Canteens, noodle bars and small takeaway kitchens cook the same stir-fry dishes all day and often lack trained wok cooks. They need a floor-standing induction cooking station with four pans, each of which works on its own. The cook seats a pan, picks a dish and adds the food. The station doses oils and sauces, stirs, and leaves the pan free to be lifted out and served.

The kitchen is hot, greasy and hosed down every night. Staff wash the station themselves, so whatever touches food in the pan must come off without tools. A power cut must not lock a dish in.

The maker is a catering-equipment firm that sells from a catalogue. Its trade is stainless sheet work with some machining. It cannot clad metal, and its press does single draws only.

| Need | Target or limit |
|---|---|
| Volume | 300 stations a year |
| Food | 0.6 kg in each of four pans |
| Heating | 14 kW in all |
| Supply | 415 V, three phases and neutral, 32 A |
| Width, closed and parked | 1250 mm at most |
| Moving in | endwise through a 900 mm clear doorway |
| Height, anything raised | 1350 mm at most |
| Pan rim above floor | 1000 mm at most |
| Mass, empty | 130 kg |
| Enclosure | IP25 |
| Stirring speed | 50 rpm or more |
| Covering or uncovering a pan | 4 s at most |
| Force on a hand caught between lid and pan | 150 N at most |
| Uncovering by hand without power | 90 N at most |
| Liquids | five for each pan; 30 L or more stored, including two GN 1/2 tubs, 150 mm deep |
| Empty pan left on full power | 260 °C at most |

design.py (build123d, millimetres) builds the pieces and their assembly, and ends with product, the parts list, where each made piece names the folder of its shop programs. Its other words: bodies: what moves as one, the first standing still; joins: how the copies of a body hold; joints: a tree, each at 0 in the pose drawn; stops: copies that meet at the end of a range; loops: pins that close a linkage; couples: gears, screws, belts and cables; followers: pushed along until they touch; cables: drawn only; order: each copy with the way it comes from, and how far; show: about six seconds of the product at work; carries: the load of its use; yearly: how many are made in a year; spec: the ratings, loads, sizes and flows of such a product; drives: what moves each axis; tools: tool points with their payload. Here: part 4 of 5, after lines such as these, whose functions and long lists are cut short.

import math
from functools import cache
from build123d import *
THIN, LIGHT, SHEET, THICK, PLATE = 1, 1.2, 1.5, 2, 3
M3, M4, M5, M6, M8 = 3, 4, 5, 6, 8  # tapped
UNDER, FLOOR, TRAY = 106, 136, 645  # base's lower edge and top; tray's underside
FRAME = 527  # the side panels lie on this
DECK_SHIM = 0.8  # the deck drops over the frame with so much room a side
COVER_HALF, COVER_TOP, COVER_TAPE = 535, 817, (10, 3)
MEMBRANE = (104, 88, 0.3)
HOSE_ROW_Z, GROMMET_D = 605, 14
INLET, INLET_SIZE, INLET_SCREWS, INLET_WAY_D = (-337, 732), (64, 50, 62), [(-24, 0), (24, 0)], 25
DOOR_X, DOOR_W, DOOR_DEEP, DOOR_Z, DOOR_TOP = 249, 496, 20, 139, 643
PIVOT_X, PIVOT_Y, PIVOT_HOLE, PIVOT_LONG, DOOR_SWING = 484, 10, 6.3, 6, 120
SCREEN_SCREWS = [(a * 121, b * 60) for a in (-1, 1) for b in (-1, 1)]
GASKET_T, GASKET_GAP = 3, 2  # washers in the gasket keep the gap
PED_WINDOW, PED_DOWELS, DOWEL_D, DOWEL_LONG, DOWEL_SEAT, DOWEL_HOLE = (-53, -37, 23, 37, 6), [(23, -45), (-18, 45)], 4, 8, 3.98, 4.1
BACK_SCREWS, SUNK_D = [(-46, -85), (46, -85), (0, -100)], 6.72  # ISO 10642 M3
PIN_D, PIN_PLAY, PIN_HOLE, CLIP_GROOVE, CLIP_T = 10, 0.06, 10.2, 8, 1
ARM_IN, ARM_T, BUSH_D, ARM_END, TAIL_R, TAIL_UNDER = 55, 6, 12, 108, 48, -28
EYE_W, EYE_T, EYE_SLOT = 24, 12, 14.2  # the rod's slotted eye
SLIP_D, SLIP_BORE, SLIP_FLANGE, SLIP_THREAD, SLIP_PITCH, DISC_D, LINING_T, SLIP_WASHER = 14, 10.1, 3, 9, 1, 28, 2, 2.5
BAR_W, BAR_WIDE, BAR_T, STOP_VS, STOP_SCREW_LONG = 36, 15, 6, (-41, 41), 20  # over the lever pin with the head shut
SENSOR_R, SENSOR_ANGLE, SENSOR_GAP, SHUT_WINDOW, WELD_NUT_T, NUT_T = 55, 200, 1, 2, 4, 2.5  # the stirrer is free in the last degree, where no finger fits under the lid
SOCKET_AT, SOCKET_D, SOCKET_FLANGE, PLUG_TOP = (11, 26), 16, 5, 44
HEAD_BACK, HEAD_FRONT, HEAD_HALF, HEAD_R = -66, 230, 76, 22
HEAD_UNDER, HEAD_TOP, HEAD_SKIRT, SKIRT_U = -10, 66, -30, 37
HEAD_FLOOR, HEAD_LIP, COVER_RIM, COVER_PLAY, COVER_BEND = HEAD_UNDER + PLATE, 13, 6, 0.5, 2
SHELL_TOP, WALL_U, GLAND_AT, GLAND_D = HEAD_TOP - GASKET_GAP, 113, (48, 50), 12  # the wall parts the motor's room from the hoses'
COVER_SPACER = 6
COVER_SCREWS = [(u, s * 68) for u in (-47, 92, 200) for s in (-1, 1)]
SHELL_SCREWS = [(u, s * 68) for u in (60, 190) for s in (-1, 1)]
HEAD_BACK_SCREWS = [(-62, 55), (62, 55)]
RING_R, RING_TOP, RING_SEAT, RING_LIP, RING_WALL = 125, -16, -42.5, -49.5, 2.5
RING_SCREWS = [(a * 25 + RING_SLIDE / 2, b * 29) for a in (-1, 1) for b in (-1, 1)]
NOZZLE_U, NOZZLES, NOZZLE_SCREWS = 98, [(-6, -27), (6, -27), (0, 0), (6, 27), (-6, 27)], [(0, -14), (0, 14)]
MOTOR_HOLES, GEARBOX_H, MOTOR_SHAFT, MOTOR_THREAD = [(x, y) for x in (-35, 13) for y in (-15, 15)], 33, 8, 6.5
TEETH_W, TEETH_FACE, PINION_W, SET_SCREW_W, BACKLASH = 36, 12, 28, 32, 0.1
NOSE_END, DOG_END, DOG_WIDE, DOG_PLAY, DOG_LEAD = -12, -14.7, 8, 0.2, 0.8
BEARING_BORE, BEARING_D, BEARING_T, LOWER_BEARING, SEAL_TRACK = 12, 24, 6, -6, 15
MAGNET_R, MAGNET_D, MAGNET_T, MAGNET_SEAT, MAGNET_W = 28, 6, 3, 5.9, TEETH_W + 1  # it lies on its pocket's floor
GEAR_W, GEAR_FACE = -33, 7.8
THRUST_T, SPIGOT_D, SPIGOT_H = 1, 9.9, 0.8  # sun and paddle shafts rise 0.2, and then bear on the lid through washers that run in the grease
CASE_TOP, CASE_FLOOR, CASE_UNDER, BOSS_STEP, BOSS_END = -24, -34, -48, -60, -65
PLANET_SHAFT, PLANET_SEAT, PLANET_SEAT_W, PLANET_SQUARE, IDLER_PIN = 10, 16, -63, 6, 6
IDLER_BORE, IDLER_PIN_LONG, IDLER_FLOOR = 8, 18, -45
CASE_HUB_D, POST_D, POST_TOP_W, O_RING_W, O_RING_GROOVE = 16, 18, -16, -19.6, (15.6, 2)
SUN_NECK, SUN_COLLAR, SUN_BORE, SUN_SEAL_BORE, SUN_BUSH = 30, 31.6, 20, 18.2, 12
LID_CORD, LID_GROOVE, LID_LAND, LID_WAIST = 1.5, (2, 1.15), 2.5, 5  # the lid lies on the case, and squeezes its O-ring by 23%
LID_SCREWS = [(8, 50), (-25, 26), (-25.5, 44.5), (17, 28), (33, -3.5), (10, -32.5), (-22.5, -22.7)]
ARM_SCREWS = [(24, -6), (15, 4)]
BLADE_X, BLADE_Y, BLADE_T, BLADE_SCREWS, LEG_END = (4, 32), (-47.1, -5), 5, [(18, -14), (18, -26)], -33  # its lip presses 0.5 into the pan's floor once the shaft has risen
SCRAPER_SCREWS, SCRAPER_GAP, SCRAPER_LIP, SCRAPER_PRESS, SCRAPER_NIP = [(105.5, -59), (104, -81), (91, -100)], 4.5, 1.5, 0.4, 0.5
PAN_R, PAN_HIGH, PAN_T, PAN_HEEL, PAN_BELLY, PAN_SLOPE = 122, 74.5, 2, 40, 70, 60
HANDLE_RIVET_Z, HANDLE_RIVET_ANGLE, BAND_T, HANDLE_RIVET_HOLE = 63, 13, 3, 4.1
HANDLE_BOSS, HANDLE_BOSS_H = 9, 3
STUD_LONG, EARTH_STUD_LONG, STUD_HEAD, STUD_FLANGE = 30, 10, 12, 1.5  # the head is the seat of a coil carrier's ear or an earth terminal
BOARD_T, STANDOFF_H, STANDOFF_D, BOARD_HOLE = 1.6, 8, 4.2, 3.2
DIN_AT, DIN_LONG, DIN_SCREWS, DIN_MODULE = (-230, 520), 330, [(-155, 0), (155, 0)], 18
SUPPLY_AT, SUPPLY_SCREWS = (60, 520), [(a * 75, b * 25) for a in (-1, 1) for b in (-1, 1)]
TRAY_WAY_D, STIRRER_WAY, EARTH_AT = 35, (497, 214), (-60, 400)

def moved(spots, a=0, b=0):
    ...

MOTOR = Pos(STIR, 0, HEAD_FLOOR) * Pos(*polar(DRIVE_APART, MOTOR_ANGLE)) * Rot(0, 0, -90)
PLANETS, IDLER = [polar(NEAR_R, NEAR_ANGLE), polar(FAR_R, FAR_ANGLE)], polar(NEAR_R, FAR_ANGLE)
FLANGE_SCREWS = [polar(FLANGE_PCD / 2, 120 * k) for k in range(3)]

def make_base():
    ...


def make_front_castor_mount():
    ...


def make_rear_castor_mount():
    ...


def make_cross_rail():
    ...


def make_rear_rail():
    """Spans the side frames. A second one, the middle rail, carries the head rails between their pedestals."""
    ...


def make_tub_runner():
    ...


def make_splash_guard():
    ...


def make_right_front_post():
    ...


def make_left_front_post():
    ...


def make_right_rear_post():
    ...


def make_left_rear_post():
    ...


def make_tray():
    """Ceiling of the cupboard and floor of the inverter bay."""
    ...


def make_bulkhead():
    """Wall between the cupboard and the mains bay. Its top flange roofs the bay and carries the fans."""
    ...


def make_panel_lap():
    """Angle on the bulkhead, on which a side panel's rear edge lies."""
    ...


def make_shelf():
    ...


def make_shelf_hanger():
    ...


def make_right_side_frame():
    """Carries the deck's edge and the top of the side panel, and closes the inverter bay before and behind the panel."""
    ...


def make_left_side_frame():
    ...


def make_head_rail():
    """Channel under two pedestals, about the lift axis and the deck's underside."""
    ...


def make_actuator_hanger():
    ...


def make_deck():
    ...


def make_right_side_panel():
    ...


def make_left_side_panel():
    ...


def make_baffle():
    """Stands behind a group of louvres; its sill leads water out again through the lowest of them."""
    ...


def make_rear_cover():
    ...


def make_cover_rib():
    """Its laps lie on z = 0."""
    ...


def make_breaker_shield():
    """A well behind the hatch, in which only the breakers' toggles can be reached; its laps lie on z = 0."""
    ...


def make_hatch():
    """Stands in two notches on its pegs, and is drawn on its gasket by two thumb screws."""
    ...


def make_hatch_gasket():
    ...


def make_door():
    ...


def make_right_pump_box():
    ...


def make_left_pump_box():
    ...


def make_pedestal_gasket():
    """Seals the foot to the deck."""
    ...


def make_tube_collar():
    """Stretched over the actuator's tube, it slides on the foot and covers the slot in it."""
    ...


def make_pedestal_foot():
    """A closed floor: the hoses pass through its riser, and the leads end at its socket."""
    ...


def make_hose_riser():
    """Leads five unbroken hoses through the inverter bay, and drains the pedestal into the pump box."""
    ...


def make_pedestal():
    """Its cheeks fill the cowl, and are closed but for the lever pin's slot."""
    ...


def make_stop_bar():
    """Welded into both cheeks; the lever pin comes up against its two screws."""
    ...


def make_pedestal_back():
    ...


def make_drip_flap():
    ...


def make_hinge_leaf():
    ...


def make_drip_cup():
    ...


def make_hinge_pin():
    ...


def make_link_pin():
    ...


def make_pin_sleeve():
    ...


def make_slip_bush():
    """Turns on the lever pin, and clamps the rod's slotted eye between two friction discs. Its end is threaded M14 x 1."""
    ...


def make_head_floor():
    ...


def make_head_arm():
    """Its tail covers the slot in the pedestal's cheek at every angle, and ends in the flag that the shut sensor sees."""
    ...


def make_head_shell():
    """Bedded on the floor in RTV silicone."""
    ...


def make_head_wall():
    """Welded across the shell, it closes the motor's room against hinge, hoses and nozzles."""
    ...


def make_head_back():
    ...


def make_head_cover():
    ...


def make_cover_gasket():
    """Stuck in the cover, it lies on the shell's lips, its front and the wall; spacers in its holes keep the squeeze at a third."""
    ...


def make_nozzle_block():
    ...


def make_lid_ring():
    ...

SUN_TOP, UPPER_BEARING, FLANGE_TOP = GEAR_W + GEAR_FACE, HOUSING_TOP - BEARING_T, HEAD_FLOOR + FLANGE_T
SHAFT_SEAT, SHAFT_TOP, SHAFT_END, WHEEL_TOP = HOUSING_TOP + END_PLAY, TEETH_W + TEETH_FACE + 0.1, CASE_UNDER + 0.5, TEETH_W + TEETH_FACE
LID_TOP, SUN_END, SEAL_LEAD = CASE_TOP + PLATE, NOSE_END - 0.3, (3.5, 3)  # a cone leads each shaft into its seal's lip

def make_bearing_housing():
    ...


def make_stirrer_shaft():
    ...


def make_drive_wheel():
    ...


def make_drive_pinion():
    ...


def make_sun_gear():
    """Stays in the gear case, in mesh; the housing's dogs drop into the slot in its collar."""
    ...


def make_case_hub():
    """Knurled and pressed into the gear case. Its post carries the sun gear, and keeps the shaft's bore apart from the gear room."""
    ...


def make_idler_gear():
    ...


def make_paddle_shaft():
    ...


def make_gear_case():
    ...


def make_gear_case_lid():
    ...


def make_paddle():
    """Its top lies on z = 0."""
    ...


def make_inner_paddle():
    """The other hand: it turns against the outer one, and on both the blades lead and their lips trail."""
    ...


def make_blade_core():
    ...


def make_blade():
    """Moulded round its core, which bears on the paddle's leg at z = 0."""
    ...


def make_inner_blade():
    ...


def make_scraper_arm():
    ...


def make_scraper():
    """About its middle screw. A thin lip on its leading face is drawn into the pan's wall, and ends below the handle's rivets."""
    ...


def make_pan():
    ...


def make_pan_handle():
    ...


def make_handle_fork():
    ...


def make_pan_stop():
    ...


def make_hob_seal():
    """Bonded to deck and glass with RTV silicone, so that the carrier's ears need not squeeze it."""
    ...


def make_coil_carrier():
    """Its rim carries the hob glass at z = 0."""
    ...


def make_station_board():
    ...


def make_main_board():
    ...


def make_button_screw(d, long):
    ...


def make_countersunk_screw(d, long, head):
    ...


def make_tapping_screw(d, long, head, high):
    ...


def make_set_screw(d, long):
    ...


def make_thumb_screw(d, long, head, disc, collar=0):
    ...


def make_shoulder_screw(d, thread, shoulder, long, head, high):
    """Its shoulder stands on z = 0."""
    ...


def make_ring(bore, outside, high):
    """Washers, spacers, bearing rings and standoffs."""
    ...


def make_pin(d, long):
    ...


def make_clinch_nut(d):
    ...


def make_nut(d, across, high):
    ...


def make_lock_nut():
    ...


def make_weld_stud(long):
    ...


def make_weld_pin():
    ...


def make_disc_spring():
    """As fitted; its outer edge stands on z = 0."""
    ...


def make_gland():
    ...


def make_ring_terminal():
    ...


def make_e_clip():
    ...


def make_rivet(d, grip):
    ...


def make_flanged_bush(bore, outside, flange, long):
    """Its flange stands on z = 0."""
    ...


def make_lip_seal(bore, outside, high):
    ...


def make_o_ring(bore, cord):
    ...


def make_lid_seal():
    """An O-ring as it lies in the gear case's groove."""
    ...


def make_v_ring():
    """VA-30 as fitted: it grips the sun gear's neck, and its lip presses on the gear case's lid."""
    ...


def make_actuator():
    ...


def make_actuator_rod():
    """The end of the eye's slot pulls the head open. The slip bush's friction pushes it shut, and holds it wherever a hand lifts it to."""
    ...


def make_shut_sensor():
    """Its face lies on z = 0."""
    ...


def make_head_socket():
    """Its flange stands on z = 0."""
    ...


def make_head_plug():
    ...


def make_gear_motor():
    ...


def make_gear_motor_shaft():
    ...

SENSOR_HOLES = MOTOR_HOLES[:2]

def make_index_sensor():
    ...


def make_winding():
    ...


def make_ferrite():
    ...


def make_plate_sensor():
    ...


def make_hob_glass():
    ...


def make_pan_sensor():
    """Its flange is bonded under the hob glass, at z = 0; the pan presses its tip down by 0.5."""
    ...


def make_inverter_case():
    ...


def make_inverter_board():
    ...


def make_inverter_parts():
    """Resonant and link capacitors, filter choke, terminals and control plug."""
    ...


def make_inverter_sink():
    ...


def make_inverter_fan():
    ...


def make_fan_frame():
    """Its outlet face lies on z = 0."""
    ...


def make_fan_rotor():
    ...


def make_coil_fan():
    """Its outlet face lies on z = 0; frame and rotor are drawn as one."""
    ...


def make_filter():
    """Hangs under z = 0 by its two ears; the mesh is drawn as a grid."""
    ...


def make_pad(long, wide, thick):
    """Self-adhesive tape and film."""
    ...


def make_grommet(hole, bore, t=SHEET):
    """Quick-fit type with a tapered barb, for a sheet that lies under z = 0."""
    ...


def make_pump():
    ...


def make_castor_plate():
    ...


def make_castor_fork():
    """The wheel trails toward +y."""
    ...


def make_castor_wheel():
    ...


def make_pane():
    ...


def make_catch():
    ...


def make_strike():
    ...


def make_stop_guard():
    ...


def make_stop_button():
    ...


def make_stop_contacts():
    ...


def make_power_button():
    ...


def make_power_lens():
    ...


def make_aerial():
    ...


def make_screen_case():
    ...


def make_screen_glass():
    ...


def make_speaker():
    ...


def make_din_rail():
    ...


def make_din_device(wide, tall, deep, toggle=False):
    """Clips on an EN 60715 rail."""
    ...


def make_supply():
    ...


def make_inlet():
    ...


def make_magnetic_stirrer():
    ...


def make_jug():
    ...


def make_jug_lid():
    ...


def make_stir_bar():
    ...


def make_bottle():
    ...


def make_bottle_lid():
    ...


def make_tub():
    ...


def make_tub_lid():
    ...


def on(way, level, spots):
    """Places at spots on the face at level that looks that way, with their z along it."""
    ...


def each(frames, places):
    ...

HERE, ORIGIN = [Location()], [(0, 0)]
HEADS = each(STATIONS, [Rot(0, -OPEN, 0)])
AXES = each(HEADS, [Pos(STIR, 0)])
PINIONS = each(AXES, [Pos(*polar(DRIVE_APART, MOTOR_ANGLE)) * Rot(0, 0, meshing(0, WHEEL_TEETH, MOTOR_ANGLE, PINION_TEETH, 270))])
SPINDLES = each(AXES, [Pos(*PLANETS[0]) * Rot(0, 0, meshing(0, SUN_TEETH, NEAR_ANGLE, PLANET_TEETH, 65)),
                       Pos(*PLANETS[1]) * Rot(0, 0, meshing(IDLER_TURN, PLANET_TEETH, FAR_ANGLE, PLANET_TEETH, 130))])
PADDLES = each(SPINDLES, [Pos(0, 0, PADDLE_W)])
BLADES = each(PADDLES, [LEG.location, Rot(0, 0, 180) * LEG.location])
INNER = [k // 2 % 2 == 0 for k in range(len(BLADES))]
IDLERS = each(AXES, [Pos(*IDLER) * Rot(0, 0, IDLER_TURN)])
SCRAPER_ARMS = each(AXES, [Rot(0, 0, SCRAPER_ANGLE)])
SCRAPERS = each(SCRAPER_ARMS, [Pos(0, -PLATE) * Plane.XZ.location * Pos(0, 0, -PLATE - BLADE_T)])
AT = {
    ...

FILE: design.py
    "Shell nut": each(HEADS, on("+Z", HEAD_FLOOR + SHEET, SHELL_SCREWS) + on("-Z", SHELL_TOP - SHEET, COVER_SCREWS) + on("+X", HEAD_BACK + 2 * SHEET, HEAD_BACK_SCREWS)),
    "Head wall": HEADS, "Lead gland": each(HEADS, on("-X", WALL_U, [GLAND_AT])), "Gland nut": each(HEADS, on("+X", WALL_U + SHEET, [GLAND_AT])),
    "Cover gasket": each(HEADS, [Pos(0, 0, HEAD_TOP - GASKET_T)]), "Cover spacer": each(HEADS, on("+Z", SHELL_TOP, COVER_SCREWS)),
    "Head cover": HEADS, "Cover screw": each(HEADS, on("+Z", HEAD_TOP + THIN, COVER_SCREWS)),
    "Nozzle block": each(HEADS, [Pos(NOZZLE_U, 0, HEAD_FLOOR)]), "Nozzle screw": each(HEADS, on("+Z", HEAD_FLOOR, moved(NOZZLE_SCREWS, NOZZLE_U))),
    "Lid ring": AXES, "Ring screw": each(AXES, on("-Z", HEAD_UNDER, RING_SCREWS)),
    "Stirrer motor": each(HEADS, [MOTOR]), "Motor screw": each(HEADS, each([MOTOR], on("-Z", -PLATE, MOTOR_HOLES))), "Stirrer motor shaft": PINIONS, "Drive pinion": PINIONS,
    "Pinion set screw": each(PINIONS, on("+X", 9, [(0, SET_SCREW_W)])),
    "Index sensor": each(HEADS, [MOTOR * Pos(0, 0, GEARBOX_H)]), "Sensor screw": each(HEADS, each([MOTOR], on("+Z", GEARBOX_H + 3, SENSOR_HOLES))),
    "Bearing housing": AXES, "Housing screw": each(AXES, on("-Z", HEAD_UNDER, FLANGE_SCREWS)), "Sun gear": AXES,
    "Sun bush": each(AXES, on("-Z", GEAR_W, ORIGIN)), "Steam wiper": each(AXES, [Pos(0, 0, LID_TOP)]), "Shaft seal": each(AXES, [Pos(0, 0, NOSE_END + 0.5)]),
    "Bearing outer ring": each(AXES, [Pos(0, 0, w) for w in (LOWER_BEARING, UPPER_BEARING)]), "Bearing inner ring": each(AXES, [Pos(0, 0, w) for w in (LOWER_BEARING, UPPER_BEARING)]),
    "Stirrer shaft": AXES, "Drive wheel": AXES, "Index magnet": each(AXES, [Pos(-MAGNET_R, 0, MAGNET_W)]),
    "Wheel washer": each(AXES, [Pos(0, 0, SHAFT_TOP)]), "Wheel screw": each(AXES, [Pos(0, 0, SHAFT_TOP + 1)]),
    "Gear case": AXES, "Case hub": AXES, "Hub seal": each(AXES, [Pos(0, 0, O_RING_W)]), "Lid seal": each(AXES, [Pos(0, 0, CASE_TOP - LID_GROOVE[1] / 2)]), "Gear case lid": AXES,
    "Lid screw": each(AXES, on("+Z", LID_TOP, LID_SCREWS)), "Sun washer": each(AXES, [Pos(0, 0, SUN_TOP)]), "Thrust washer": each(SPINDLES, [Pos(0, 0, SUN_TOP)]),
    "Idler pin": each(AXES, [Pos(*IDLER, SUN_TOP - IDLER_PIN_LONG)]), "Idler gear": IDLERS, "Idler bush": each(IDLERS, on("-Z", GEAR_W, ORIGIN)),
    "Paddle bush": each(AXES, on("+Z", CASE_FLOOR, PLANETS)), "Paddle seal": each(AXES, on("+Z", PLANET_SEAT_W, PLANETS)),
    "Paddle shaft": SPINDLES, "Inner paddle": PADDLES[::2], "Paddle": PADDLES[1::2], "Paddle washer": each(PADDLES, on("-Z", -PLATE, ORIGIN)), "Paddle screw": each(PADDLES, on("-Z", -PLATE - 1, ORIGIN)),
    "Inner blade": [p for p, inner in zip(BLADES, INNER) if inner], "Blade": [p for p, inner in zip(BLADES, INNER) if not inner],
    "Blade core": [p * Pos(0, 0, PLATE) * Rot(0, 180, 0) if inner else p for p, inner in zip(BLADES, INNER)],
    "Blade screw": [p * screw for p, inner in zip(BLADES, INNER) for screw in on("-Z", -PLATE, [(-x if inner else x, y) for x, y in BLADE_SCREWS])],
    "Scraper arm": SCRAPER_ARMS, "Scraper arm screw": each(SCRAPER_ARMS, on("-Z", CASE_UNDER - PLATE, ARM_SCREWS)), "Case screw": each(AXES, on("-Z", CASE_UNDER - PLATE, ORIGIN)),

    "Scraper": each(SCRAPERS, [Pos(*SCRAPER_SCREWS[1])]), "Scraper screw": each(SCRAPERS, on("-Z", BLADE_T, SCRAPER_SCREWS)),
}

if __name__ == "__main__":
    base = make_base()
    front_castor_mount = make_front_castor_mount()
    rear_castor_mount = make_rear_castor_mount()
    cross_rail = make_cross_rail()
    rear_rail = make_rear_rail()
    tub_runner = make_tub_runner()
    splash_guard = make_splash_guard()
    left_front_post = make_left_front_post()
    right_front_post = make_right_front_post()
    left_rear_post = make_left_rear_post()
    right_rear_post = make_right_rear_post()
    tray = make_tray()
    bulkhead = make_bulkhead()
    panel_lap = make_panel_lap()
    shelf = make_shelf()
    shelf_hanger = make_shelf_hanger()
    left_side_frame = make_left_side_frame()
    right_side_frame = make_right_side_frame()
    head_rail = make_head_rail()
    actuator_hanger = make_actuator_hanger()
    deck = make_deck()
    rear_cover = make_rear_cover()
    cover_rib = make_cover_rib()
    breaker_shield = make_breaker_shield()
    hatch = make_hatch()
    hatch_gasket = make_hatch_gasket()
    left_pump_box = make_left_pump_box()
    right_pump_box = make_right_pump_box()
    left_side_panel = make_left_side_panel()
    right_side_panel = make_right_side_panel()
    baffle = make_baffle()
    door = make_door()
    main_board = make_main_board()
    station_board = make_station_board()
    hob_seal = make_hob_seal()
    pedestal_gasket = make_pedestal_gasket()
    tube_collar = make_tube_collar()
    coil_carrier = make_coil_carrier()
    pan = make_pan()
    pan_handle = make_pan_handle()
    handle_fork = make_handle_fork()
    pan_stop = make_pan_stop()
    pedestal_foot = make_pedestal_foot()
    hose_riser = make_hose_riser()
    pedestal = make_pedestal()
    stop_bar = make_stop_bar()
    pedestal_back = make_pedestal_back()
    drip_flap = make_drip_flap()
    hinge_leaf = make_hinge_leaf()
    drip_cup = make_drip_cup()
    hinge_pin = make_hinge_pin()
    paddle_shaft = make_paddle_shaft()
    idler_gear = make_idler_gear()
    link_pin = make_link_pin()
    pin_sleeve = make_pin_sleeve()
    slip_bush = make_slip_bush()
    head_floor = make_head_floor()
    head_arm = make_head_arm()
    head_shell = make_head_shell()
    head_wall = make_head_wall()
    head_back = make_head_back()
    cover_gasket = make_cover_gasket()
    head_cover = make_head_cover()
    nozzle_block = make_nozzle_block()
    lid_ring = make_lid_ring()
    drive_pinion = make_drive_pinion()
    bearing_housing = make_bearing_housing()
    stirrer_shaft = make_stirrer_shaft()
    sun_gear = make_sun_gear()
    drive_wheel = make_drive_wheel()
    gear_case = make_gear_case()
    case_hub = make_case_hub()
    gear_case_lid = make_gear_case_lid()
    paddle = make_paddle()
    inner_paddle = make_inner_paddle()
    scraper_arm = make_scraper_arm()
    blade_core = make_blade_core()
    blade = make_blade()
    inner_blade = make_inner_blade()
    scraper = make_scraper()
    fan_frame = make_fan_frame()
    fan_rotor = make_fan_rotor()
    grommet = make_grommet(GROMMET_D, 10, THIN)
    tray_grommet = make_grommet(TRAY_WAY_D, 28)
    bay_grommet = make_grommet(TRAY_WAY_D, 28, THIN)
    inlet_grommet = make_grommet(INLET_WAY_D, 19)
    lower_pivot = make_shoulder_screw(M5, 5, 6, PIVOT_LONG, 10, 4.5)
    ring_screw = make_shoulder_screw(M3, 4, 4, RING_WALL, 7, 2)
    idler_pin = make_pin(IDLER_PIN, IDLER_PIN_LONG)
    sealing_washer = make_ring(4.1, 7.2, 1)
    gasket_washer = make_ring(5.3, 10, GASKET_GAP)
    paddle_washer = make_ring(4.3, 12, 1)
    hob_breaker = make_din_device(DIN_MODULE - 0.2, 84, 76, toggle=True)
    bonding_stud = make_weld_stud(EARTH_STUD_LONG)
    castor_plate = make_castor_plate()
    castor_fork = make_castor_fork()
    castor_wheel = make_castor_wheel()
    pane = make_pane()
    strike = make_strike()
    catch = make_catch()
    door_washer = make_ring(6.4, 14, DOOR_Z - FLOOR)
    stop_guard = make_stop_guard()
    stop_button = make_stop_button()
    stop_contacts = make_stop_contacts()
    power_button = make_power_button()
    power_lens = make_power_lens()
    power_nut = make_nut(19, 22, 3)
    aerial = make_aerial()
    aerial_nut = make_nut(12, 17, 4)
    screen = make_screen_case()
    screen_glass = make_screen_glass()
    speaker = make_speaker()
    din_rail = make_din_rail()
    breaker = make_din_device(72, 84, 76, toggle=True)
    contactor = make_din_device(54, 84, 70)
    mains_terminals = make_din_device(72, 60, 52)
    power_supply = make_supply()
    mains_inlet = make_inlet()
    magnetic_stirrer = make_magnetic_stirrer()
    jug = make_jug()
    jug_lid = make_jug_lid()
    bottle = make_bottle()
    bottle_lid = make_bottle_lid()
    tub = make_tub()
    tub_lid = make_tub_lid()
    dosing_pump = make_pump()
    inverter_case = make_inverter_case()
    inverter_board = make_inverter_board()
    inverter_capacitors = make_inverter_parts()
    inverter_heat_sink = make_inverter_sink()
    inverter_fan = make_inverter_fan()
    hob_glass = make_hob_glass()
    pan_sensor = make_pan_sensor()
    weld_pin = make_weld_pin()
    winding = make_winding()
    ferrite_bar = make_ferrite()
    plate_sensor = make_plate_sensor()
    hob_stud = make_weld_stud(STUD_LONG)
    earth_terminal = make_ring_terminal()
    lift_actuator = make_actuator()
    lift_actuator_rod = make_actuator_rod()
    hinge_bush = make_flanged_bush(PIN_D, BUSH_D, 18, ARM_T)
    stirrer_motor = make_gear_motor()
    stirrer_motor_shaft = make_gear_motor_shaft()
    index_sensor = make_index_sensor()
    shaft_seal = make_lip_seal(SEAL_TRACK, BEARING_D, 5)
    wheel_washer = make_ring(5.3, 15, 1)
    paddle_bush = make_flanged_bush(PLANET_SHAFT, PLANET_SEAT, 19, 24)
    paddle_seal = make_lip_seal(PLANET_SHAFT, PLANET_SEAT, 4)
    steam_wiper = make_v_ring()
    sun_bush = make_flanged_bush(POST_D, SUN_BORE, 26, SUN_BUSH - 1)
    idler_bush = make_flanged_bush(IDLER_PIN + 0.05, IDLER_BORE, 12, 7)
    sun_washer = make_ring(32, 42, THRUST_T)
    thrust_washer = make_ring(10.2, 18, THRUST_T)
    lid_seal = make_lid_seal()
    friction_disc = make_ring(EYE_SLOT, DISC_D, LINING_T)
    slip_washer = make_ring(15, DISC_D, SLIP_WASHER)
    disc_spring = make_disc_spring()
    slip_nut = make_nut(SLIP_D, 17, NUT_T)
    lead_gland = make_gland()
    gland_nut = make_nut(GLAND_D, 15, 2.8)
    cover_spacer = make_ring(3.2, COVER_SPACER, GASKET_GAP)
    hub_seal = make_o_ring(15.5, 1.5)
    case_screw = make_thumb_screw(M5, 12, 20, 4, 7.5)
    thumb_screw = make_thumb_screw(M4, 8, 16, 3.5)
    scraper_screw = make_shoulder_screw(M3, PLATE, 4, BLADE_T - SCRAPER_NIP, 8, 2)
    shut_sensor = make_shut_sensor()
    shut_sensor_nut = make_nut(M8, 13, NUT_T)
    sensor_weld_nut = make_nut(M8, 13, WELD_NUT_T)
    head_socket = make_head_socket()
    socket_nut = make_nut(SOCKET_D, 19, 3)
    head_plug = make_head_plug()
    coil_fan = make_coil_fan()
    grease_filter = make_filter()
    cover_tape = make_pad(2 * (FRAME - SHEET), *COVER_TAPE)
    speaker_membrane = make_pad(MEMBRANE[1], MEMBRANE[0], MEMBRANE[2])
    stir_bar = make_stir_bar()
    shut_stop = make_set_screw(M6, STOP_SCREW_LONG)
    thin_nut = make_nut(M6, 10, 3)
    dowel = make_pin(DOWEL_D, DOWEL_LONG)
    deck_shim = make_ring(4.3, 9, DECK_SHIM)
    coil_fan_screw = make_tapping_screw(3.5, 32, 6.6, 2.9)
    m3x8 = make_button_screw(M3, 8)
    m3x6 = make_button_screw(M3, 6)
    sunk_m3x6 = make_countersunk_screw(M3, 6, SUNK_D)
    m4x5 = make_button_screw(M4, 5)
    m4x6 = make_button_screw(M4, 6)
    m4x8 = make_button_screw(M4, 8)
    m4x10 = make_button_screw(M4, 10)
    m5x10 = make_button_screw(M5, 10)
    m6x10 = make_button_screw(M6, 10)
    clinch_m3 = make_clinch_nut(M3)
    clinch_m6 = make_clinch_nut(M6)
    set_screw = make_set_screw(M4, 6)
    clinch_m4 = make_clinch_nut(M4)
    clinch_m5 = make_clinch_nut(M5)
    standoff = make_ring(M3, STANDOFF_D, STANDOFF_H)
    lock_nut = make_lock_nut()
    e_clip = make_e_clip()
    rivet_4 = make_rivet(4, PAN_T + BAND_T + HANDLE_BOSS_H)
    clinch_stud = make_pin(M5, 12)
    fan_screw = make_tapping_screw(4.8, 9.5, 9, 4)
    magnet = make_pin(MAGNET_D, MAGNET_T)
    outer_ring = make_ring(16.4, BEARING_D, BEARING_T)
    inner_ring = make_ring(BEARING_BORE, 15.8, BEARING_T)
    assembly = Compound(children=[
        *[place * base for place in AT["Base"]],  # Base
        *[place * front_castor_mount for place in AT["Front castor mount"]],  # Front castor mount
        *[place * rear_castor_mount for place in AT["Rear castor mount"]],  # Rear castor mount
        *[place * cross_rail for place in AT["Cross rail"]],  # Cross rail
        *[place * rear_rail for place in AT["Middle rail"]],  # Middle rail
        *[place * rear_rail for place in AT["Rear rail"]],  # Rear rail
        *[place * tub_runner for place in AT["Tub runner"]],  # Tub runner
        *[place * splash_guard for place in AT["Splash guard"]],  # Splash guard
        *[place * left_front_post for place in AT["Left front post"]],  # Left front post
        *[place * right_front_post for place in AT["Right front post"]],  # Right front post
        *[place * left_rear_post for place in AT["Left rear post"]],  # Left rear post
        *[place * right_rear_post for place in AT["Right rear post"]],  # Right rear post
        *[place * tray for place in AT["Tray"]],  # Tray
        *[place * bulkhead for place in AT["Bulkhead"]],  # Bulkhead
        *[place * panel_lap for place in AT["Panel lap"]],  # Panel lap
        *[place * shelf for place in AT["Shelf"]],  # Shelf
        *[place * shelf_hanger for place in AT["Shelf hanger"]],  # Shelf hanger
        *[place * left_side_frame for place in AT["Left side frame"]],  # Left side frame
        *[place * right_side_frame for place in AT["Right side frame"]],  # Right side frame
        *[place * head_rail for place in AT["Head rail"]],  # Head rail
        *[place * actuator_hanger for place in AT["Actuator hanger"]],  # Actuator hanger
        *[place * deck for place in AT["Deck"]],  # Deck
        *[place * rear_cover for place in AT["Rear cover"]],  # Rear cover
        *[place * cover_rib for place in AT["Cover rib"]],  # Cover rib
        *[place * breaker_shield for place in AT["Breaker shield"]],  # Breaker shield
        *[place * hatch for place in AT["Hatch"]],  # Hatch
        *[place * hatch_gasket for place in AT["Hatch gasket"]],  # Hatch gasket
        *[place * left_pump_box for place in AT["Left pump box"]],  # Left pump box
        *[place * right_pump_box for place in AT["Right pump box"]],  # Right pump box
        *[place * left_side_panel for place in AT["Left side panel"]],  # Left side panel
        *[place * right_side_panel for place in AT["Right side panel"]],  # Right side panel
        *[place * baffle for place in AT["Baffle"]],  # Baffle
        *[place * door for place in AT["Door"]],  # Door
        *[place * main_board for place in AT["Main board"]],  # Main board
        *[place * station_board for place in AT["Station board"]],  # Station board
        *[place * hob_seal for place in AT["Hob seal"]],  # Hob seal
        *[place * pedestal_gasket for place in AT["Pedestal gasket"]],  # Pedestal gasket
        *[place * tube_collar for place in AT["Tube collar"]],  # Tube collar
        *[place * coil_carrier for place in AT["Coil carrier"]],  # Coil carrier
        *[place * pan for place in AT["Pan"]],  # Pan
        *[place * pan_handle for place in AT["Pan handle"]],  # Pan handle
        *[place * handle_fork for place in AT["Handle fork"]],  # Handle fork
        *[place * pan_stop for place in AT["Pan stop"]],  # Pan stop
        *[place * pedestal_foot for place in AT["Pedestal foot"]],  # Pedestal foot
        *[place * hose_riser for place in AT["Hose riser"]],  # Hose riser
        *[place * pedestal for place in AT["Pedestal"]],  # Pedestal
        *[place * stop_bar for place in AT["Stop bar"]],  # Stop bar
        *[place * pedestal_back for place in AT["Pedestal back"]],  # Pedestal back
        *[place * drip_flap for place in AT["Drip flap"]],  # Drip flap
        *[place * hinge_leaf for place in AT["Hinge leaf"]],  # Hinge leaf
        *[place * drip_cup for place in AT["Drip cup"]],  # Drip cup
        *[place * hinge_pin for place in AT["Hinge pin"]],  # Hinge pin
        *[place * paddle_shaft for place in AT["Paddle shaft"]],  # Paddle shaft
        *[place * idler_gear for place in AT["Idler gear"]],  # Idler gear
        *[place * link_pin for place in AT["Anchor pin"]],  # Anchor pin
        *[place * link_pin for place in AT["Lever pin"]],  # Lever pin
        *[place * pin_sleeve for place in AT["Anchor sleeve"]],  # Anchor sleeve
        *[place * slip_bush for place in AT["Slip bush"]],  # Slip bush
        *[place * head_floor for place in AT["Head floor"]],  # Head floor
        *[place * head_arm for place in AT["Head arm"]],  # Head arm
        *[place * head_shell for place in AT["Head shell"]],  # Head shell
        *[place * head_wall for place in AT["Head wall"]],  # Head wall
        *[place * head_back for place in AT["Head back"]],  # Head back
        *[place * cover_gasket for place in AT["Cover gasket"]],  # Cover gasket
        *[place * head_cover for place in AT["Head cover"]],  # Head cover
        *[place * nozzle_block for place in AT["Nozzle block"]],  # Nozzle block
        *[place * lid_ring for place in AT["Lid ring"]],  # Lid ring
        *[place * drive_pinion for place in AT["Drive pinion"]],  # Drive pinion
        *[place * bearing_housing for place in AT["Bearing housing"]],  # Bearing housing
        *[place * stirrer_shaft for place in AT["Stirrer shaft"]],  # Stirrer shaft
        *[place * sun_gear for place in AT["Sun gear"]],  # Sun gear
        *[place * drive_wheel for place in AT["Drive wheel"]],  # Drive wheel
        *[place * gear_case for place in AT["Gear case"]],  # Gear case
        *[place * case_hub for place in AT["Case hub"]],  # Case hub
        *[place * gear_case_lid for place in AT["Gear case lid"]],  # Gear case lid
        *[place * paddle for place in AT["Paddle"]],  # Paddle
        *[place * inner_paddle for place in AT["Inner paddle"]],  # Inner paddle
        *[place * scraper_arm for place in AT["Scraper arm"]],  # Scraper arm
        *[place * blade_core for place in AT["Blade core"]],  # Blade core
        *[place * blade for place in AT["Blade"]],  # Blade
        *[place * inner_blade for place in AT["Inner blade"]],  # Inner blade
        *[place * scraper for place in AT["Scraper"]],  # Scraper
        *[place * fan_frame for place in AT["Fan frame"]],  # Fan frame
        *[place * fan_rotor for place in AT["Fan rotor"]],  # Fan rotor
        *[place * grommet for place in AT["Grommet"]],  # Grommet
        *[place * tray_grommet for place in AT["Tray grommet"]],  # Tray grommet
        *[place * bay_grommet for place in AT["Bay grommet"]],  # Bay grommet
        *[place * inlet_grommet for place in AT["Inlet grommet"]],  # Inlet grommet
        *[place * lower_pivot for place in AT["Lower pivot"]],  # Lower pivot
        *[place * lower_pivot for place in AT["Upper pivot"]],  # Upper pivot
        *[place * ring_screw for place in AT["Ring screw"]],  # Ring screw
        *[place * ring_screw for place in AT["Nozzle screw"]],  # Nozzle screw
        *[place * ring_screw for place in AT["Hatch peg"]],  # Hatch peg
        *[place * idler_pin for place in AT["Idler pin"]],  # Idler pin
        *[place * sealing_washer for place in AT["Sealing washer"]],  # Sealing washer
        *[place * gasket_washer for place in AT["Gasket washer"]],  # Gasket washer
        *[place * paddle_washer for place in AT["Paddle washer"]],  # Paddle washer
        *[place * hob_breaker for place in AT["Hob breaker"]],  # Hob breaker
        *[place * bonding_stud for place in AT["Bonding stud"]],  # Bonding stud
        *[place * castor_plate for place in AT["Castor plate"]],  # Castor plate
        *[place * castor_fork for place in AT["Castor fork"]],  # Castor fork
        *[place * castor_wheel for place in AT["Castor wheel"]],  # Castor wheel
        *[place * pane for place in AT["Pane"]],  # Pane
        *[place * strike for place in AT["Strike"]],  # Strike
        *[place * catch for place in AT["Catch"]],  # Catch
        *[place * door_washer for place in AT["Door washer"]],  # Door washer
        *[place * stop_guard for place in AT["Stop guard"]],  # Stop guard
        *[place * stop_button for place in AT["Stop button"]],  # Stop button
        *[place * stop_contacts for place in AT["Stop contacts"]],  # Stop contacts
        *[place * power_button for place in AT["Power button"]],  # Power button
        *[place * power_lens for place in AT["Power lens"]],  # Power lens
        *[place * power_nut for place in AT["Power nut"]],  # Power nut
        *[place * aerial for place in AT["Aerial"]],  # Aerial
        *[place * aerial_nut for place in AT["Aerial nut"]],  # Aerial nut
        *[place * screen for place in AT["Screen"]],  # Screen
        *[place * screen_glass for place in AT["Screen glass"]],  # Screen glass
        *[place * speaker for place in AT["Speaker"]],  # Speaker
        *[place * din_rail for place in AT["DIN rail"]],  # DIN rail
        *[place * breaker for place in AT["Breaker"]],  # Breaker
        *[place * contactor for place in AT["Contactor"]],  # Contactor
        *[place * mains_terminals for place in AT["Mains terminals"]],  # Mains terminals
        *[place * power_supply for place in AT["Power supply"]],  # Power supply
        *[place * mains_inlet for place in AT["Mains inlet"]],  # Mains inlet
        *[place * magnetic_stirrer for place in AT["Magnetic stirrer"]],  # Magnetic stirrer
        *[place * jug for place in AT["Jug"]],  # Jug
        *[place * jug_lid for place in AT["Jug lid"]],  # Jug lid
        *[place * bottle for place in AT["Bottle"]],  # Bottle
        *[place * bottle_lid for place in AT["Bottle lid"]],  # Bottle lid
        *[place * tub for place in AT["Tub"]],  # Tub
        *[place * tub_lid for place in AT["Tub lid"]],  # Tub lid
        *[place * dosing_pump for place in AT["Dosing pump"]],  # Dosing pump
        *[place * inverter_case for place in AT["Inverter case"]],  # Inverter case
        *[place * inverter_board for place in AT["Inverter board"]],  # Inverter board
        *[place * inverter_capacitors for place in AT["Inverter capacitors"]],  # Inverter capacitors
        *[place * inverter_heat_sink for place in AT["Inverter heat sink"]],  # Inverter heat sink
        *[place * inverter_fan for place in AT["Inverter fan"]],  # Inverter fan
        *[place * hob_glass for place in AT["Hob glass"]],  # Hob glass
        *[place * pan_sensor for place in AT["Pan sensor"]],  # Pan sensor
        *[place * weld_pin for place in AT["Pan stop pin"]],  # Pan stop pin
        *[place * winding for place in AT["Winding"]],  # Winding
        *[place * ferrite_bar for place in AT["Ferrite bar"]],  # Ferrite bar
        *[place * plate_sensor for place in AT["Plate sensor"]],  # Plate sensor
        *[place * hob_stud for place in AT["Hob stud"]],  # Hob stud
        *[place * earth_terminal for place in AT["Earth terminal"]],  # Earth terminal
        *[place * lift_actuator for place in AT["Lift actuator"]],  # Lift actuator
        *[place * lift_actuator_rod for place in AT["Lift actuator rod"]],  # Lift actuator rod
        *[place * hinge_bush for place in AT["Hinge bush"]],  # Hinge bush
        *[place * stirrer_motor for place in AT["Stirrer motor"]],  # Stirrer motor
        *[place * stirrer_motor_shaft for place in AT["Stirrer motor shaft"]],  # Stirrer motor shaft
        *[place * index_sensor for place in AT["Index sensor"]],  # Index sensor
        *[place * shaft_seal for place in AT["Shaft seal"]],  # Shaft seal
        *[place * wheel_washer for place in AT["Wheel washer"]],  # Wheel washer
        *[place * paddle_bush for place in AT["Paddle bush"]],  # Paddle bush
        *[place * paddle_seal for place in AT["Paddle seal"]],  # Paddle seal
        *[place * steam_wiper for place in AT["Steam wiper"]],  # Steam wiper
        *[place * sun_bush for place in AT["Sun bush"]],  # Sun bush
        *[place * idler_bush for place in AT["Idler bush"]],  # Idler bush
        *[place * sun_washer for place in AT["Sun washer"]],  # Sun washer
        *[place * thrust_washer for place in AT["Thrust washer"]],  # Thrust washer
        *[place * lid_seal for place in AT["Lid seal"]],  # Lid seal
        *[place * friction_disc for place in AT["Friction disc"]],  # Friction disc
        *[place * slip_washer for place in AT["Slip washer"]],  # Slip washer
        *[place * disc_spring for place in AT["Disc spring"]],  # Disc spring
        *[place * slip_nut for place in AT["Slip nut"]],  # Slip nut
        *[place * lead_gland for place in AT["Lead gland"]],  # Lead gland
        *[place * gland_nut for place in AT["Gland nut"]],  # Gland nut
        *[place * cover_spacer for place in AT["Cover spacer"]],  # Cover spacer
        *[place * hub_seal for place in AT["Hub seal"]],  # Hub seal
        *[place * case_screw for place in AT["Case screw"]],  # Case screw
        *[place * thumb_screw for place in AT["Hatch screw"]],  # Hatch screw
        *[place * thumb_screw for place in AT["Filter screw"]],  # Filter screw
        *[place * scraper_screw for place in AT["Scraper screw"]],  # Scraper screw
        *[place * shut_sensor for place in AT["Shut sensor"]],  # Shut sensor
        *[place * shut_sensor_nut for place in AT["Shut sensor nut"]],  # Shut sensor nut
        *[place * sensor_weld_nut for place in AT["Sensor weld nut"]],  # Sensor weld nut
        *[place * head_socket for place in AT["Head socket"]],  # Head socket
        *[place * socket_nut for place in AT["Socket nut"]],  # Socket nut
        *[place * head_plug for place in AT["Head plug"]],  # Head plug
        *[place * coil_fan for place in AT["Coil fan"]],  # Coil fan
        *[place * grease_filter for place in AT["Filter"]],  # Filter
        *[place * cover_tape for place in AT["Cover tape"]],  # Cover tape
        *[place * speaker_membrane for place in AT["Speaker membrane"]],  # Speaker membrane
        *[place * stir_bar for place in AT["Stir bar"]],  # Stir bar
        *[place * shut_stop for place in AT["Shut stop"]],  # Shut stop
        *[place * thin_nut for place in AT["Shut stop nut"]],  # Shut stop nut
        *[place * dowel for place in AT["Pedestal dowel"]],  # Pedestal dowel
        *[place * deck_shim for place in AT["Deck shim"]],  # Deck shim
        *[place * coil_fan_screw for place in AT["Coil fan screw"]],  # Coil fan screw
        *[place * m3x8 for place in AT["Lid screw"]],  # Lid screw
        *[place * m3x8 for place in AT["Blade screw"]],  # Blade screw
        *[place * m3x6 for place in AT["Catch screw"]],  # Catch screw
        *[place * m3x6 for place in AT["Screen screw"]],  # Screen screw
        *[place * m3x6 for place in AT["Speaker screw"]],  # Speaker screw
        *[place * m3x6 for place in AT["Main board screw"]],  # Main board screw
        *[place * m3x6 for place in AT["Stirrer base screw"]],  # Stirrer base screw
        *[place * m3x6 for place in AT["Pump box screw"]],  # Pump box screw
        *[place * m3x6 for place in AT["Pump screw"]],  # Pump screw
        *[place * m3x6 for place in AT["Station board screw"]],  # Station board screw
        *[place * m3x6 for place in AT["Inverter screw"]],  # Inverter screw
        *[place * sunk_m3x6 for place in AT["Pedestal back screw"]],  # Pedestal back screw
        *[place * m3x6 for place in AT["Flap screw"]],  # Flap screw
        *[place * m3x6 for place in AT["Leaf screw"]],  # Leaf screw
        *[place * m3x6 for place in AT["Shell screw"]],  # Shell screw
        *[place * m3x6 for place in AT["Head back screw"]],  # Head back screw
        *[place * m3x8 for place in AT["Cover screw"]],  # Cover screw
        *[place * m4x5 for place in AT["Supply screw"]],  # Supply screw
        *[place * m4x6 for place in AT["Panel screw"]],  # Panel screw
        *[place * m4x6 for place in AT["Rear screw"]],  # Rear screw
        *[place * m4x6 for place in AT["DIN screw"]],  # DIN screw
        *[place * m4x8 for place in AT["Fork screw"]],  # Fork screw
        *[place * m4x8 for place in AT["Deck screw"]],  # Deck screw
        *[place * m4x8 for place in AT["Motor screw"]],  # Motor screw
        *[place * m4x8 for place in AT["Sensor screw"]],  # Sensor screw
        *[place * m4x8 for place in AT["Housing screw"]],  # Housing screw
        *[place * m4x8 for place in AT["Paddle screw"]],  # Paddle screw
        *[place * m4x10 for place in AT["Inlet screw"]],  # Inlet screw
        *[place * m4x10 for place in AT["Scraper arm screw"]],  # Scraper arm screw
        *[place * m5x10 for place in AT["Pedestal screw"]],  # Pedestal screw
        *[place * m5x10 for place in AT["Wheel screw"]],  # Wheel screw
        *[place * m6x10 for place in AT["Castor screw"]],  # Castor screw
        *[place * clinch_m3 for place in AT["Stirrer base nut"]],  # Stirrer base nut
        *[place * clinch_m3 for place in AT["Inverter nut"]],  # Inverter nut
        *[place * clinch_m3 for place in AT["Speaker nut"]],  # Speaker nut
        *[place * clinch_m3 for place in AT["Catch nut"]],  # Catch nut
        *[place * clinch_m3 for place in AT["Pump box nut"]],  # Pump box nut
        *[place * clinch_m3 for place in AT["Pump nut"]],  # Pump nut
        *[place * clinch_m3 for place in AT["Foot nut"]],  # Foot nut
        *[place * clinch_m3 for place in AT["Wall nut"]],  # Wall nut
        *[place * clinch_m3 for place in AT["Shell nut"]],  # Shell nut
        *[place * clinch_m3 for place in AT["Peg nut"]],  # Peg nut
        *[place * clinch_m6 for place in AT["Castor nut"]],  # Castor nut
        *[place * set_screw for place in AT["Pinion set screw"]],  # Pinion set screw
        *[place * clinch_m4 for place in AT["Panel nut"]],  # Panel nut
        *[place * clinch_m4 for place in AT["Tray nut"]],  # Tray nut
        *[place * clinch_m4 for place in AT["Rail nut"]],  # Rail nut
        *[place * clinch_m4 for place in AT["Rear nut"]],  # Rear nut
        *[place * clinch_m4 for place in AT["DIN nut"]],  # DIN nut
        *[place * clinch_m4 for place in AT["Filter nut"]],  # Filter nut
        *[place * clinch_m4 for place in AT["Hatch nut"]],  # Hatch nut
        *[place * clinch_m4 for place in AT["Sill nut"]],  # Sill nut
        *[place * clinch_m5 for place in AT["Base nut"]],  # Base nut
        *[place * clinch_m5 for place in AT["Door nut"]],  # Door nut
        *[place * clinch_m5 for place in AT["Pedestal nut"]],  # Pedestal nut
        *[place * standoff for place in AT["Main standoff"]],  # Main standoff
        *[place * standoff for place in AT["Station standoff"]],  # Station standoff
        *[place * lock_nut for place in AT["Hob nut"]],  # Hob nut
        *[place * lock_nut for place in AT["Earth nut"]],  # Earth nut
        *[place * e_clip for place in AT["Hinge clip"]],  # Hinge clip
        *[place * e_clip for place in AT["Anchor clip"]],  # Anchor clip
        *[place * e_clip for place in AT["Lever clip"]],  # Lever clip
        *[place * rivet_4 for place in AT["Handle rivet"]],  # Handle rivet
        *[place * clinch_stud for place in AT["Earth stud"]],  # Earth stud
        *[place * fan_screw for place in AT["Fan screw"]],  # Fan screw
        *[place * magnet for place in AT["Index magnet"]],  # Index magnet
        *[place * outer_ring for place in AT["Bearing outer ring"]],  # Bearing outer ring
        *[place * inner_ring for place in AT["Bearing inner ring"]],  # Bearing inner ring
    ])

# Pieces
MADE = {  # material and finish: pieces; the foam is closed-cell silicone sponge for 230 C
    ("stainless steel 304", "stainless steel"): ["Base", "Front castor mount", "Rear castor mount", "Cross rail", "Middle rail", "Rear rail", "Tub runner", "Splash guard", "Left front post", "Right front post", "Left rear post",
        "Right rear post", "Tray", "Bulkhead", "Shelf", "Shelf hanger", "Left side frame", "Right side frame", "Head rail", "Actuator hanger", "Deck", "Rear cover", "Left pump box",
        "Right pump box", "Left side panel", "Right side panel", "Baffle", "Door", "Pedestal foot", "Pedestal", "Pedestal back", "Drip flap", "Hinge leaf", "Head floor", "Head arm",
        "Head shell", "Head back", "Head cover", "Gear case lid", "Paddle", "Inner paddle", "Blade core", "Scraper arm", "Cover rib", "Breaker shield", "Hatch", "Hose riser",
        "Panel lap", "Stop bar", "Head wall"],
    ("FR4", "green"): ["Main board", "Station board"],
    ("foam", "black rubber"): ["Hatch gasket"],
    ("foam", "grey rubber"): ["Pedestal gasket", "Cover gasket"],
    ("silicone", "grey rubber"): ["Tube collar"],
    ("PBT-GF30 V0", "black plastic"): ["Coil carrier"],
    ("stainless steel 430", "#b9b2a4 stainless steel"): ["Pan"],
    ("stainless steel 304", "#b9b2a4 stainless steel"): ["Pan handle"],
    ("aluminium A356", "nickel"): ["Handle fork", "Gear case"],
    ("PTFE", "white plastic"): ["Pan stop"],
    ("PPSU", "#a9adb5 plastic"): ["Drip cup"],
    ("stainless steel 420", "stainless steel"): ["Hinge pin", "Paddle shaft", "Idler gear", "Sun gear", "Anchor pin", "Lever pin"],
    ("acetal (POM)", "white plastic"): ["Drive wheel"],
    ("PPSU", "dark grey plastic"): ["Nozzle block"],
    ("PPSU", "white plastic"): ["Lid ring"],
    ("stainless steel 303", "stainless steel"): ["Drive pinion", "Bearing housing", "Stirrer shaft", "Case hub", "Anchor sleeve", "Slip bush"],
    ("silicone", "black rubber"): ["Blade", "Inner blade", "Scraper", "Hob seal"],
}
SHARED = {"Anchor pin": "link_pin", "Lever pin": "link_pin", "Anchor sleeve": "pin_sleeve", "Middle rail": "rear_rail"}
STANDARD = {
    "ISO7380 M3x6": ["Catch screw", "Screen screw", "Speaker screw", "Main board screw", "Stirrer base screw", "Pump box screw", "Pump screw", "Station board screw", "Inverter screw",
        "Flap screw", "Leaf screw", "Shell screw", "Head back screw"],
    "ISO7380 M3x8": ["Lid screw", "Blade screw", "Cover screw"],
    "ISO10642 M3x6": ["Pedestal back screw"],
    "ISO7380 M4x5": ["Supply screw"],
    "ISO7380 M4x6": ["Panel screw", "Rear screw", "DIN screw"],
    "ISO7380 M4x8": ["Deck screw", "Fork screw", "Motor screw", "Sensor screw", "Housing screw", "Paddle screw"],
    "ISO7380 M4x10": ["Inlet screw", "Scraper arm screw"],
    "ISO7380 M5x10": ["Pedestal screw", "Wheel screw"],
    "ISO7380 M6x10": ["Castor screw"],
    "CLINCH M3": ["Stirrer base nut", "Inverter nut", "Speaker nut", "Catch nut", "Pump box nut", "Pump nut", "Foot nut", "Wall nut", "Shell nut", "Peg nut"],
    "CLINCH M6": ["Castor nut"],
    "ISO4026 M4x6": ["Pinion set screw"],
    "ISO4026 M6x20": ["Shut stop"],
    "ISO4035 M6": ["Shut stop nut"],
    "ISO7089 M14": ["Slip washer"],
    "ISO7089 M4": ["Deck shim"],
    "ISO2338 4x8": ["Pedestal dowel"],
    "CLINCH M4": ["Panel nut", "Tray nut", "Rail nut", "Rear nut", "DIN nut", "Sill nut", "Hatch nut", "Filter nut"],
    "CLINCH M5": ["Base nut", "Door nut", "Pedestal nut"],
    "STANDOFF M3x8": ["Main standoff", "Station standoff"],
    "ISO7040 M5": ["Hob nut", "Earth nut"],
    "DIN6799 8": ["Hinge clip", "Anchor clip", "Lever clip"],
    "RIVET 4x8": ["Handle rivet"],
    "STUD M5x12": ["Earth stud"],
    "TAPPING 4.8x9.5": ["Fan screw"],
    "TAPPING 3.5x32": ["Coil fan screw"],
    "MAGNET 6x3": ["Index magnet"],
    "BEARING 6901": ["Bearing outer ring", "Bearing inner ring"],
}


def tapped(d, spots, start, end, male=False, pitch=None):
    pitch = pitch or {M3: 0.5, M4: 0.7, M5: 0.8, M6: 1}[d]
    return [{"male": male, "d": d, "pitch": pitch, "from": [*p[:2], start], "to": [*p[:2], end]} for p in spots]


def unit(name, *parts):
    """The pieces of one bought unit, each as (piece, material, finish, grams) or with its threads after these."""
    return {p[0]: {"bought": name, "material": p[1], "finish": p[2], "grams": p[3], **({"threads": p[4]} if len(p) > 4 else {})} for p in parts}


STEEL = "stainless steel"
UNITS = {
    **unit("shoulder screw 6 x 6, M5, A2, with thread lock", *[(n, STEEL, STEEL, 4, tapped(M5, ORIGIN, 0, -5, True)) for n in ("Lower pivot", "Upper pivot")]),
    **unit("low-head shoulder screw 4 x 2.5, M3, A2, with nylon patch", *[(n, STEEL, STEEL, 0.9, tapped(M3, ORIGIN, 0, -4, True)) for n in ("Ring screw", "Nozzle screw", "Hatch peg")]),
    **unit("low-head shoulder screw 4 x 4.5, M3, head 8, A2, with nylon patch", ("Scraper screw", STEEL, STEEL, 1.3, tapped(M3, ORIGIN, 0, -PLATE, True))),
    **unit("knurled thumb screw M5 x 12, left-hand thread, with collar, head 20 x 11.5", ("Case screw", "stainless steel 303", STEEL, 15.7, tapped(M5, ORIGIN, 0, -12, True))),
    **unit("knurled thumb screw M4 x 8, low, head 16 x 3.5", *[(n, "stainless steel 303", STEEL, 6, tapped(M4, ORIGIN, 0, -8, True)) for n in ("Hatch screw", "Filter screw")]),
    **unit("hardened dowel pin ISO 8734 6 x 18, stainless", ("Idler pin", "stainless steel 420", STEEL, 4)),
    **unit("bonded sealing washer M4, 4.1 x 7.2 x 1, stainless with FKM lip", ("Sealing washer", STEEL, STEEL, 0.2)),
    **unit("spacer washer 5.3 x 10 x 2, A2", ("Gasket washer", STEEL, STEEL, 0.9)),
    **unit("spacer washer 3.2 x 6 x 2, A2", ("Cover spacer", STEEL, STEEL, 0.3)),
    **unit("large washer ISO 7093 M4, A2", ("Paddle washer", STEEL, STEEL, 0.8)),
    **unit("swivel castor with brake, 82 x 30 rubber, plate 92 x 62, 90 kg", ("Castor plate", "zinc steel", "zinc steel", 220), ("Castor fork", "zinc steel", "zinc steel", 300), ("Castor wheel", "rubber", "black rubber", 150)),
    **unit("toughened glass pane 441 x 395 x 4", ("Pane", "glass", "clear", 1740)),
    **unit("strike plate 40 x 12, self-adhesive, for magnetic catch", ("Strike", "steel", "zinc steel", 5)),
    **unit("magnetic catch 46 x 14, 4 kg", ("Catch", "ABS", "white plastic", 14)),
    **unit("nylon thrust washer 6.4 x 14 x 3", ("Door washer", "PA6", "white plastic", 0.4)),
    **unit("guard for a 22 mm emergency stop button", ("Stop guard", "PC", "#f2b70a plastic", 16)),
    **unit("emergency stop button 22 mm, 38 mm head, twist release, IP65", ("Stop button", "PC", "#d8232f plastic", 28, tapped(22, ORIGIN, 0, -14, True, 1))),
    **unit("contact block 2 NC with ring nut, for a 22 mm stop button", ("Stop contacts", "PA6", "black plastic", 35, tapped(22, ORIGIN, 0, -15, pitch=1))),
    **unit("lit push button 19 mm, 24 V, green, IP67", ("Power button", STEEL, STEEL, 22, tapped(19, ORIGIN, 0, -16, True, 1)), ("Power lens", "PC", "#14e61e plastic", 1)),
    **unit("panel nut M19 x 1", ("Power nut", "brass", "nickel", 4, tapped(19, ORIGIN, 0, 3, pitch=1))),
    **unit("stub antenna 2.4 GHz, panel mount M12, IP67", ("Aerial", "ABS", "black plastic", 20, tapped(12, ORIGIN, 0, -12, True, 1))),
    **unit("panel nut M12 x 1", ("Aerial nut", "brass", "nickel", 4, tapped(12, ORIGIN, 0, 4, pitch=1))),
    **unit("panel computer with 10.1 inch touchscreen, 24 V 12 W, RS-485, front IP65", ("Screen", "aluminium", "#3c3f45 paint", 950, tapped(M3, SCREEN_SCREWS, 0, 5.2)), ("Screen glass", "glass", "#10162c plastic", 70)),
    **unit("axial fan 92 x 92 x 38, 24 V 10 W, 150 m3/h, 120 Pa", ("Fan frame", "PBT", "black plastic", 105), ("Fan rotor", "PBT", "dark grey plastic", 85)),
    **unit("axial fan 80 x 80 x 25 with closed corners, 24 V 2.4 W, 64 m3/h", ("Coil fan", "PBT", "black plastic", 80)),
    **unit("washable mesh grease filter 256 x 84 x 10, with two ears", ("Filter", "aluminium", "aluminium", 90)),
    **unit("self-adhesive silicone sponge tape 10 x 3", ("Cover tape", "foam", "black rubber", 9)),
    **unit("self-adhesive water-repellent acoustic mesh 104 x 88, polyester", ("Speaker membrane", "PET", "black plastic", 2)),
    **unit("rubber grommet for a 14 mm hole, 14 x 10, 1 mm panel", ("Grommet", "rubber EPDM", "black rubber", 1.1)),
    **unit("rubber grommet for a 25 mm hole, 25 x 19, 1.5 mm panel", ("Inlet grommet", "rubber EPDM", "black rubber", 2.5)),
    **unit("rubber grommet for a 35 mm hole, 35 x 28, 1 mm panel", ("Bay grommet", "rubber EPDM", "black rubber", 4)),
    **unit("rubber grommet for a 35 mm hole, 35 x 28, 1.5 mm panel", ("Tray grommet", "rubber EPDM", "black rubber", 4)),
    **unit("speaker in box, 8 ohm 5 W", ("Speaker", "ABS", "black plastic", 160)),
    **unit("top-hat rail EN 60715 35 x 7.5, 330 long", ("DIN rail", "steel", "zinc steel", 108)),
    **unit("circuit breaker with RCD, 4 poles, 415 V 32 A, rail clip", ("Breaker", "PA6", "light grey plastic", 450)),
    **unit("circuit breaker 1P+N, 240 V 20 A, 18 wide, rail clip", ("Hob breaker", "PA6", "light grey plastic", 115)),
    **unit("contactor, 3 poles, 40 A, coil 24 V 3 W, rail clip", ("Contactor", "PA6", "dark grey plastic", 380)),
    **unit("terminal block set with earth terminal and fuse, 6 mm2, rail clip", ("Mains terminals", "PA6", "grey plastic", 190)),
    **unit("enclosed power supply 240 V to 24 V, 25 A, 600 W", ("Power supply", "aluminium", "aluminium", 950, tapped(M4, SUPPLY_SCREWS, 0, 5.5))),
    **unit("mains inlet terminal box with cord clamp for 15 to 22 mm, 5 poles, 415 V 32 A", ("Mains inlet", "PA6", "black plastic", 170, tapped(M4, INLET_SCREWS, 0, -10))),
    **unit("magnetic stirrer base 24 V 6 W", ("Magnetic stirrer", STEEL, STEEL, 520)),
    **unit("magnetic stir bar 40 x 8, PTFE coated", ("Stir bar", "PTFE", "white plastic", 7)),
    **unit("jug 2 L, stainless", ("Jug", STEEL, STEEL, 450)), **unit("jug lid with two dip tubes", ("Jug lid", STEEL, STEEL, 120)),
    **unit("sauce container 3 L", ("Bottle", "PP", "white plastic", 190)), **unit("container lid with two dip tubes", ("Bottle lid", "PP", "#55585e plastic", 80)),
    **unit("gastronorm tub GN 1/2, 150 deep, 10 L", ("Tub", STEEL, STEEL, 1050)), **unit("gastronorm lid GN 1/2 with four dip tubes", ("Tub lid", STEEL, STEEL, 560)),
    **unit("peristaltic pump 24 V 10 W, 8 mL/s, 5 x 8 silicone tube", ("Dosing pump", "PP", "light grey plastic", 150)),
    **unit("induction inverter module 240 V 3500 W with fan, thermostat and thermal fuse", ("Inverter case", "PBT-GF30 V0", "black plastic", 140), ("Inverter board", "FR4", "#b98d4e plastic", 110),
           ("Inverter capacitors", "PP", "black plastic", 330), ("Inverter heat sink", "aluminium", "aluminium", 480), ("Inverter fan", "PBT", "black plastic", 75)),
    **unit("glass-ceramic hob plate 276 x 4, with a hole for the pan sensor", ("Hob glass", "glass", "#170606 plastic", 600)),
    **unit("litz wire induction winding 205 mm, 240 V 3500 W", ("Winding", "copper", "copper", 520)),
    **unit("ferrite bar 80 x 15 x 5", ("Ferrite bar", "ferrite", "dark grey", 29)),
    **unit("hob thermistor NTC 100k with thermal fuse, in silicone holder", ("Plate sensor", "silicone", "white rubber", 6)),
    **unit("sprung contact thermistor NTC 100k, 350 C, 2 s, for an 8 mm hole, in a sealed silicone sleeve, 3 kV", ("Pan sensor", "silicone", "black rubber", 4)),
    **unit("weld pin 6 x 15, ISO 13918 UT, stainless A2", ("Pan stop pin", STEEL, STEEL, 3.5)),
    **unit("projection weld screw M5 x 30, head 12 x 1.5, stainless A2", ("Hob stud", STEEL, STEEL, 5.8, tapped(M5, ORIGIN, STUD_FLANGE, STUD_FLANGE + STUD_LONG, True))),
    **unit("projection weld screw M5 x 10, head 12 x 1.5, stainless A2", ("Bonding stud", STEEL, STEEL, 2.8, tapped(M5, ORIGIN, STUD_FLANGE, STUD_FLANGE + EARTH_STUD_LONG, True))),
    **unit("ring terminal M5, 6 mm2", ("Earth terminal", "copper", "tin", 2)),
    **unit("electric linear actuator 24 V 36 W, 500 N, 15 mm/s, stroke 42, self-locking screw, with slotted stainless rod eye, Hall encoder and end switches",
           ("Lift actuator", "aluminium", "aluminium", 620), ("Lift actuator rod", STEEL, STEEL, 170)),
    **unit("friction disc 28 x 14.2 x 2 for a slip clutch, resin bonded, friction 0.3", ("Friction disc", "bakelite", "brown plastic", 1.7)),
    **unit("disc spring DIN 2093 C, 28 x 14.2 x 0.8, 740 N, stainless", ("Disc spring", STEEL, STEEL, 2.9)),
    **unit("thin nut M14 x 1, hexagon 17, 2.5 thick, A2", ("Slip nut", STEEL, STEEL, 2, tapped(SLIP_D, ORIGIN, 0, NUT_T, pitch=SLIP_PITCH))),
    **unit("flanged plain bush 10 x 12 x 7, polymer", ("Hinge bush", "acetal (POM)", "dark grey plastic", 0.5)),
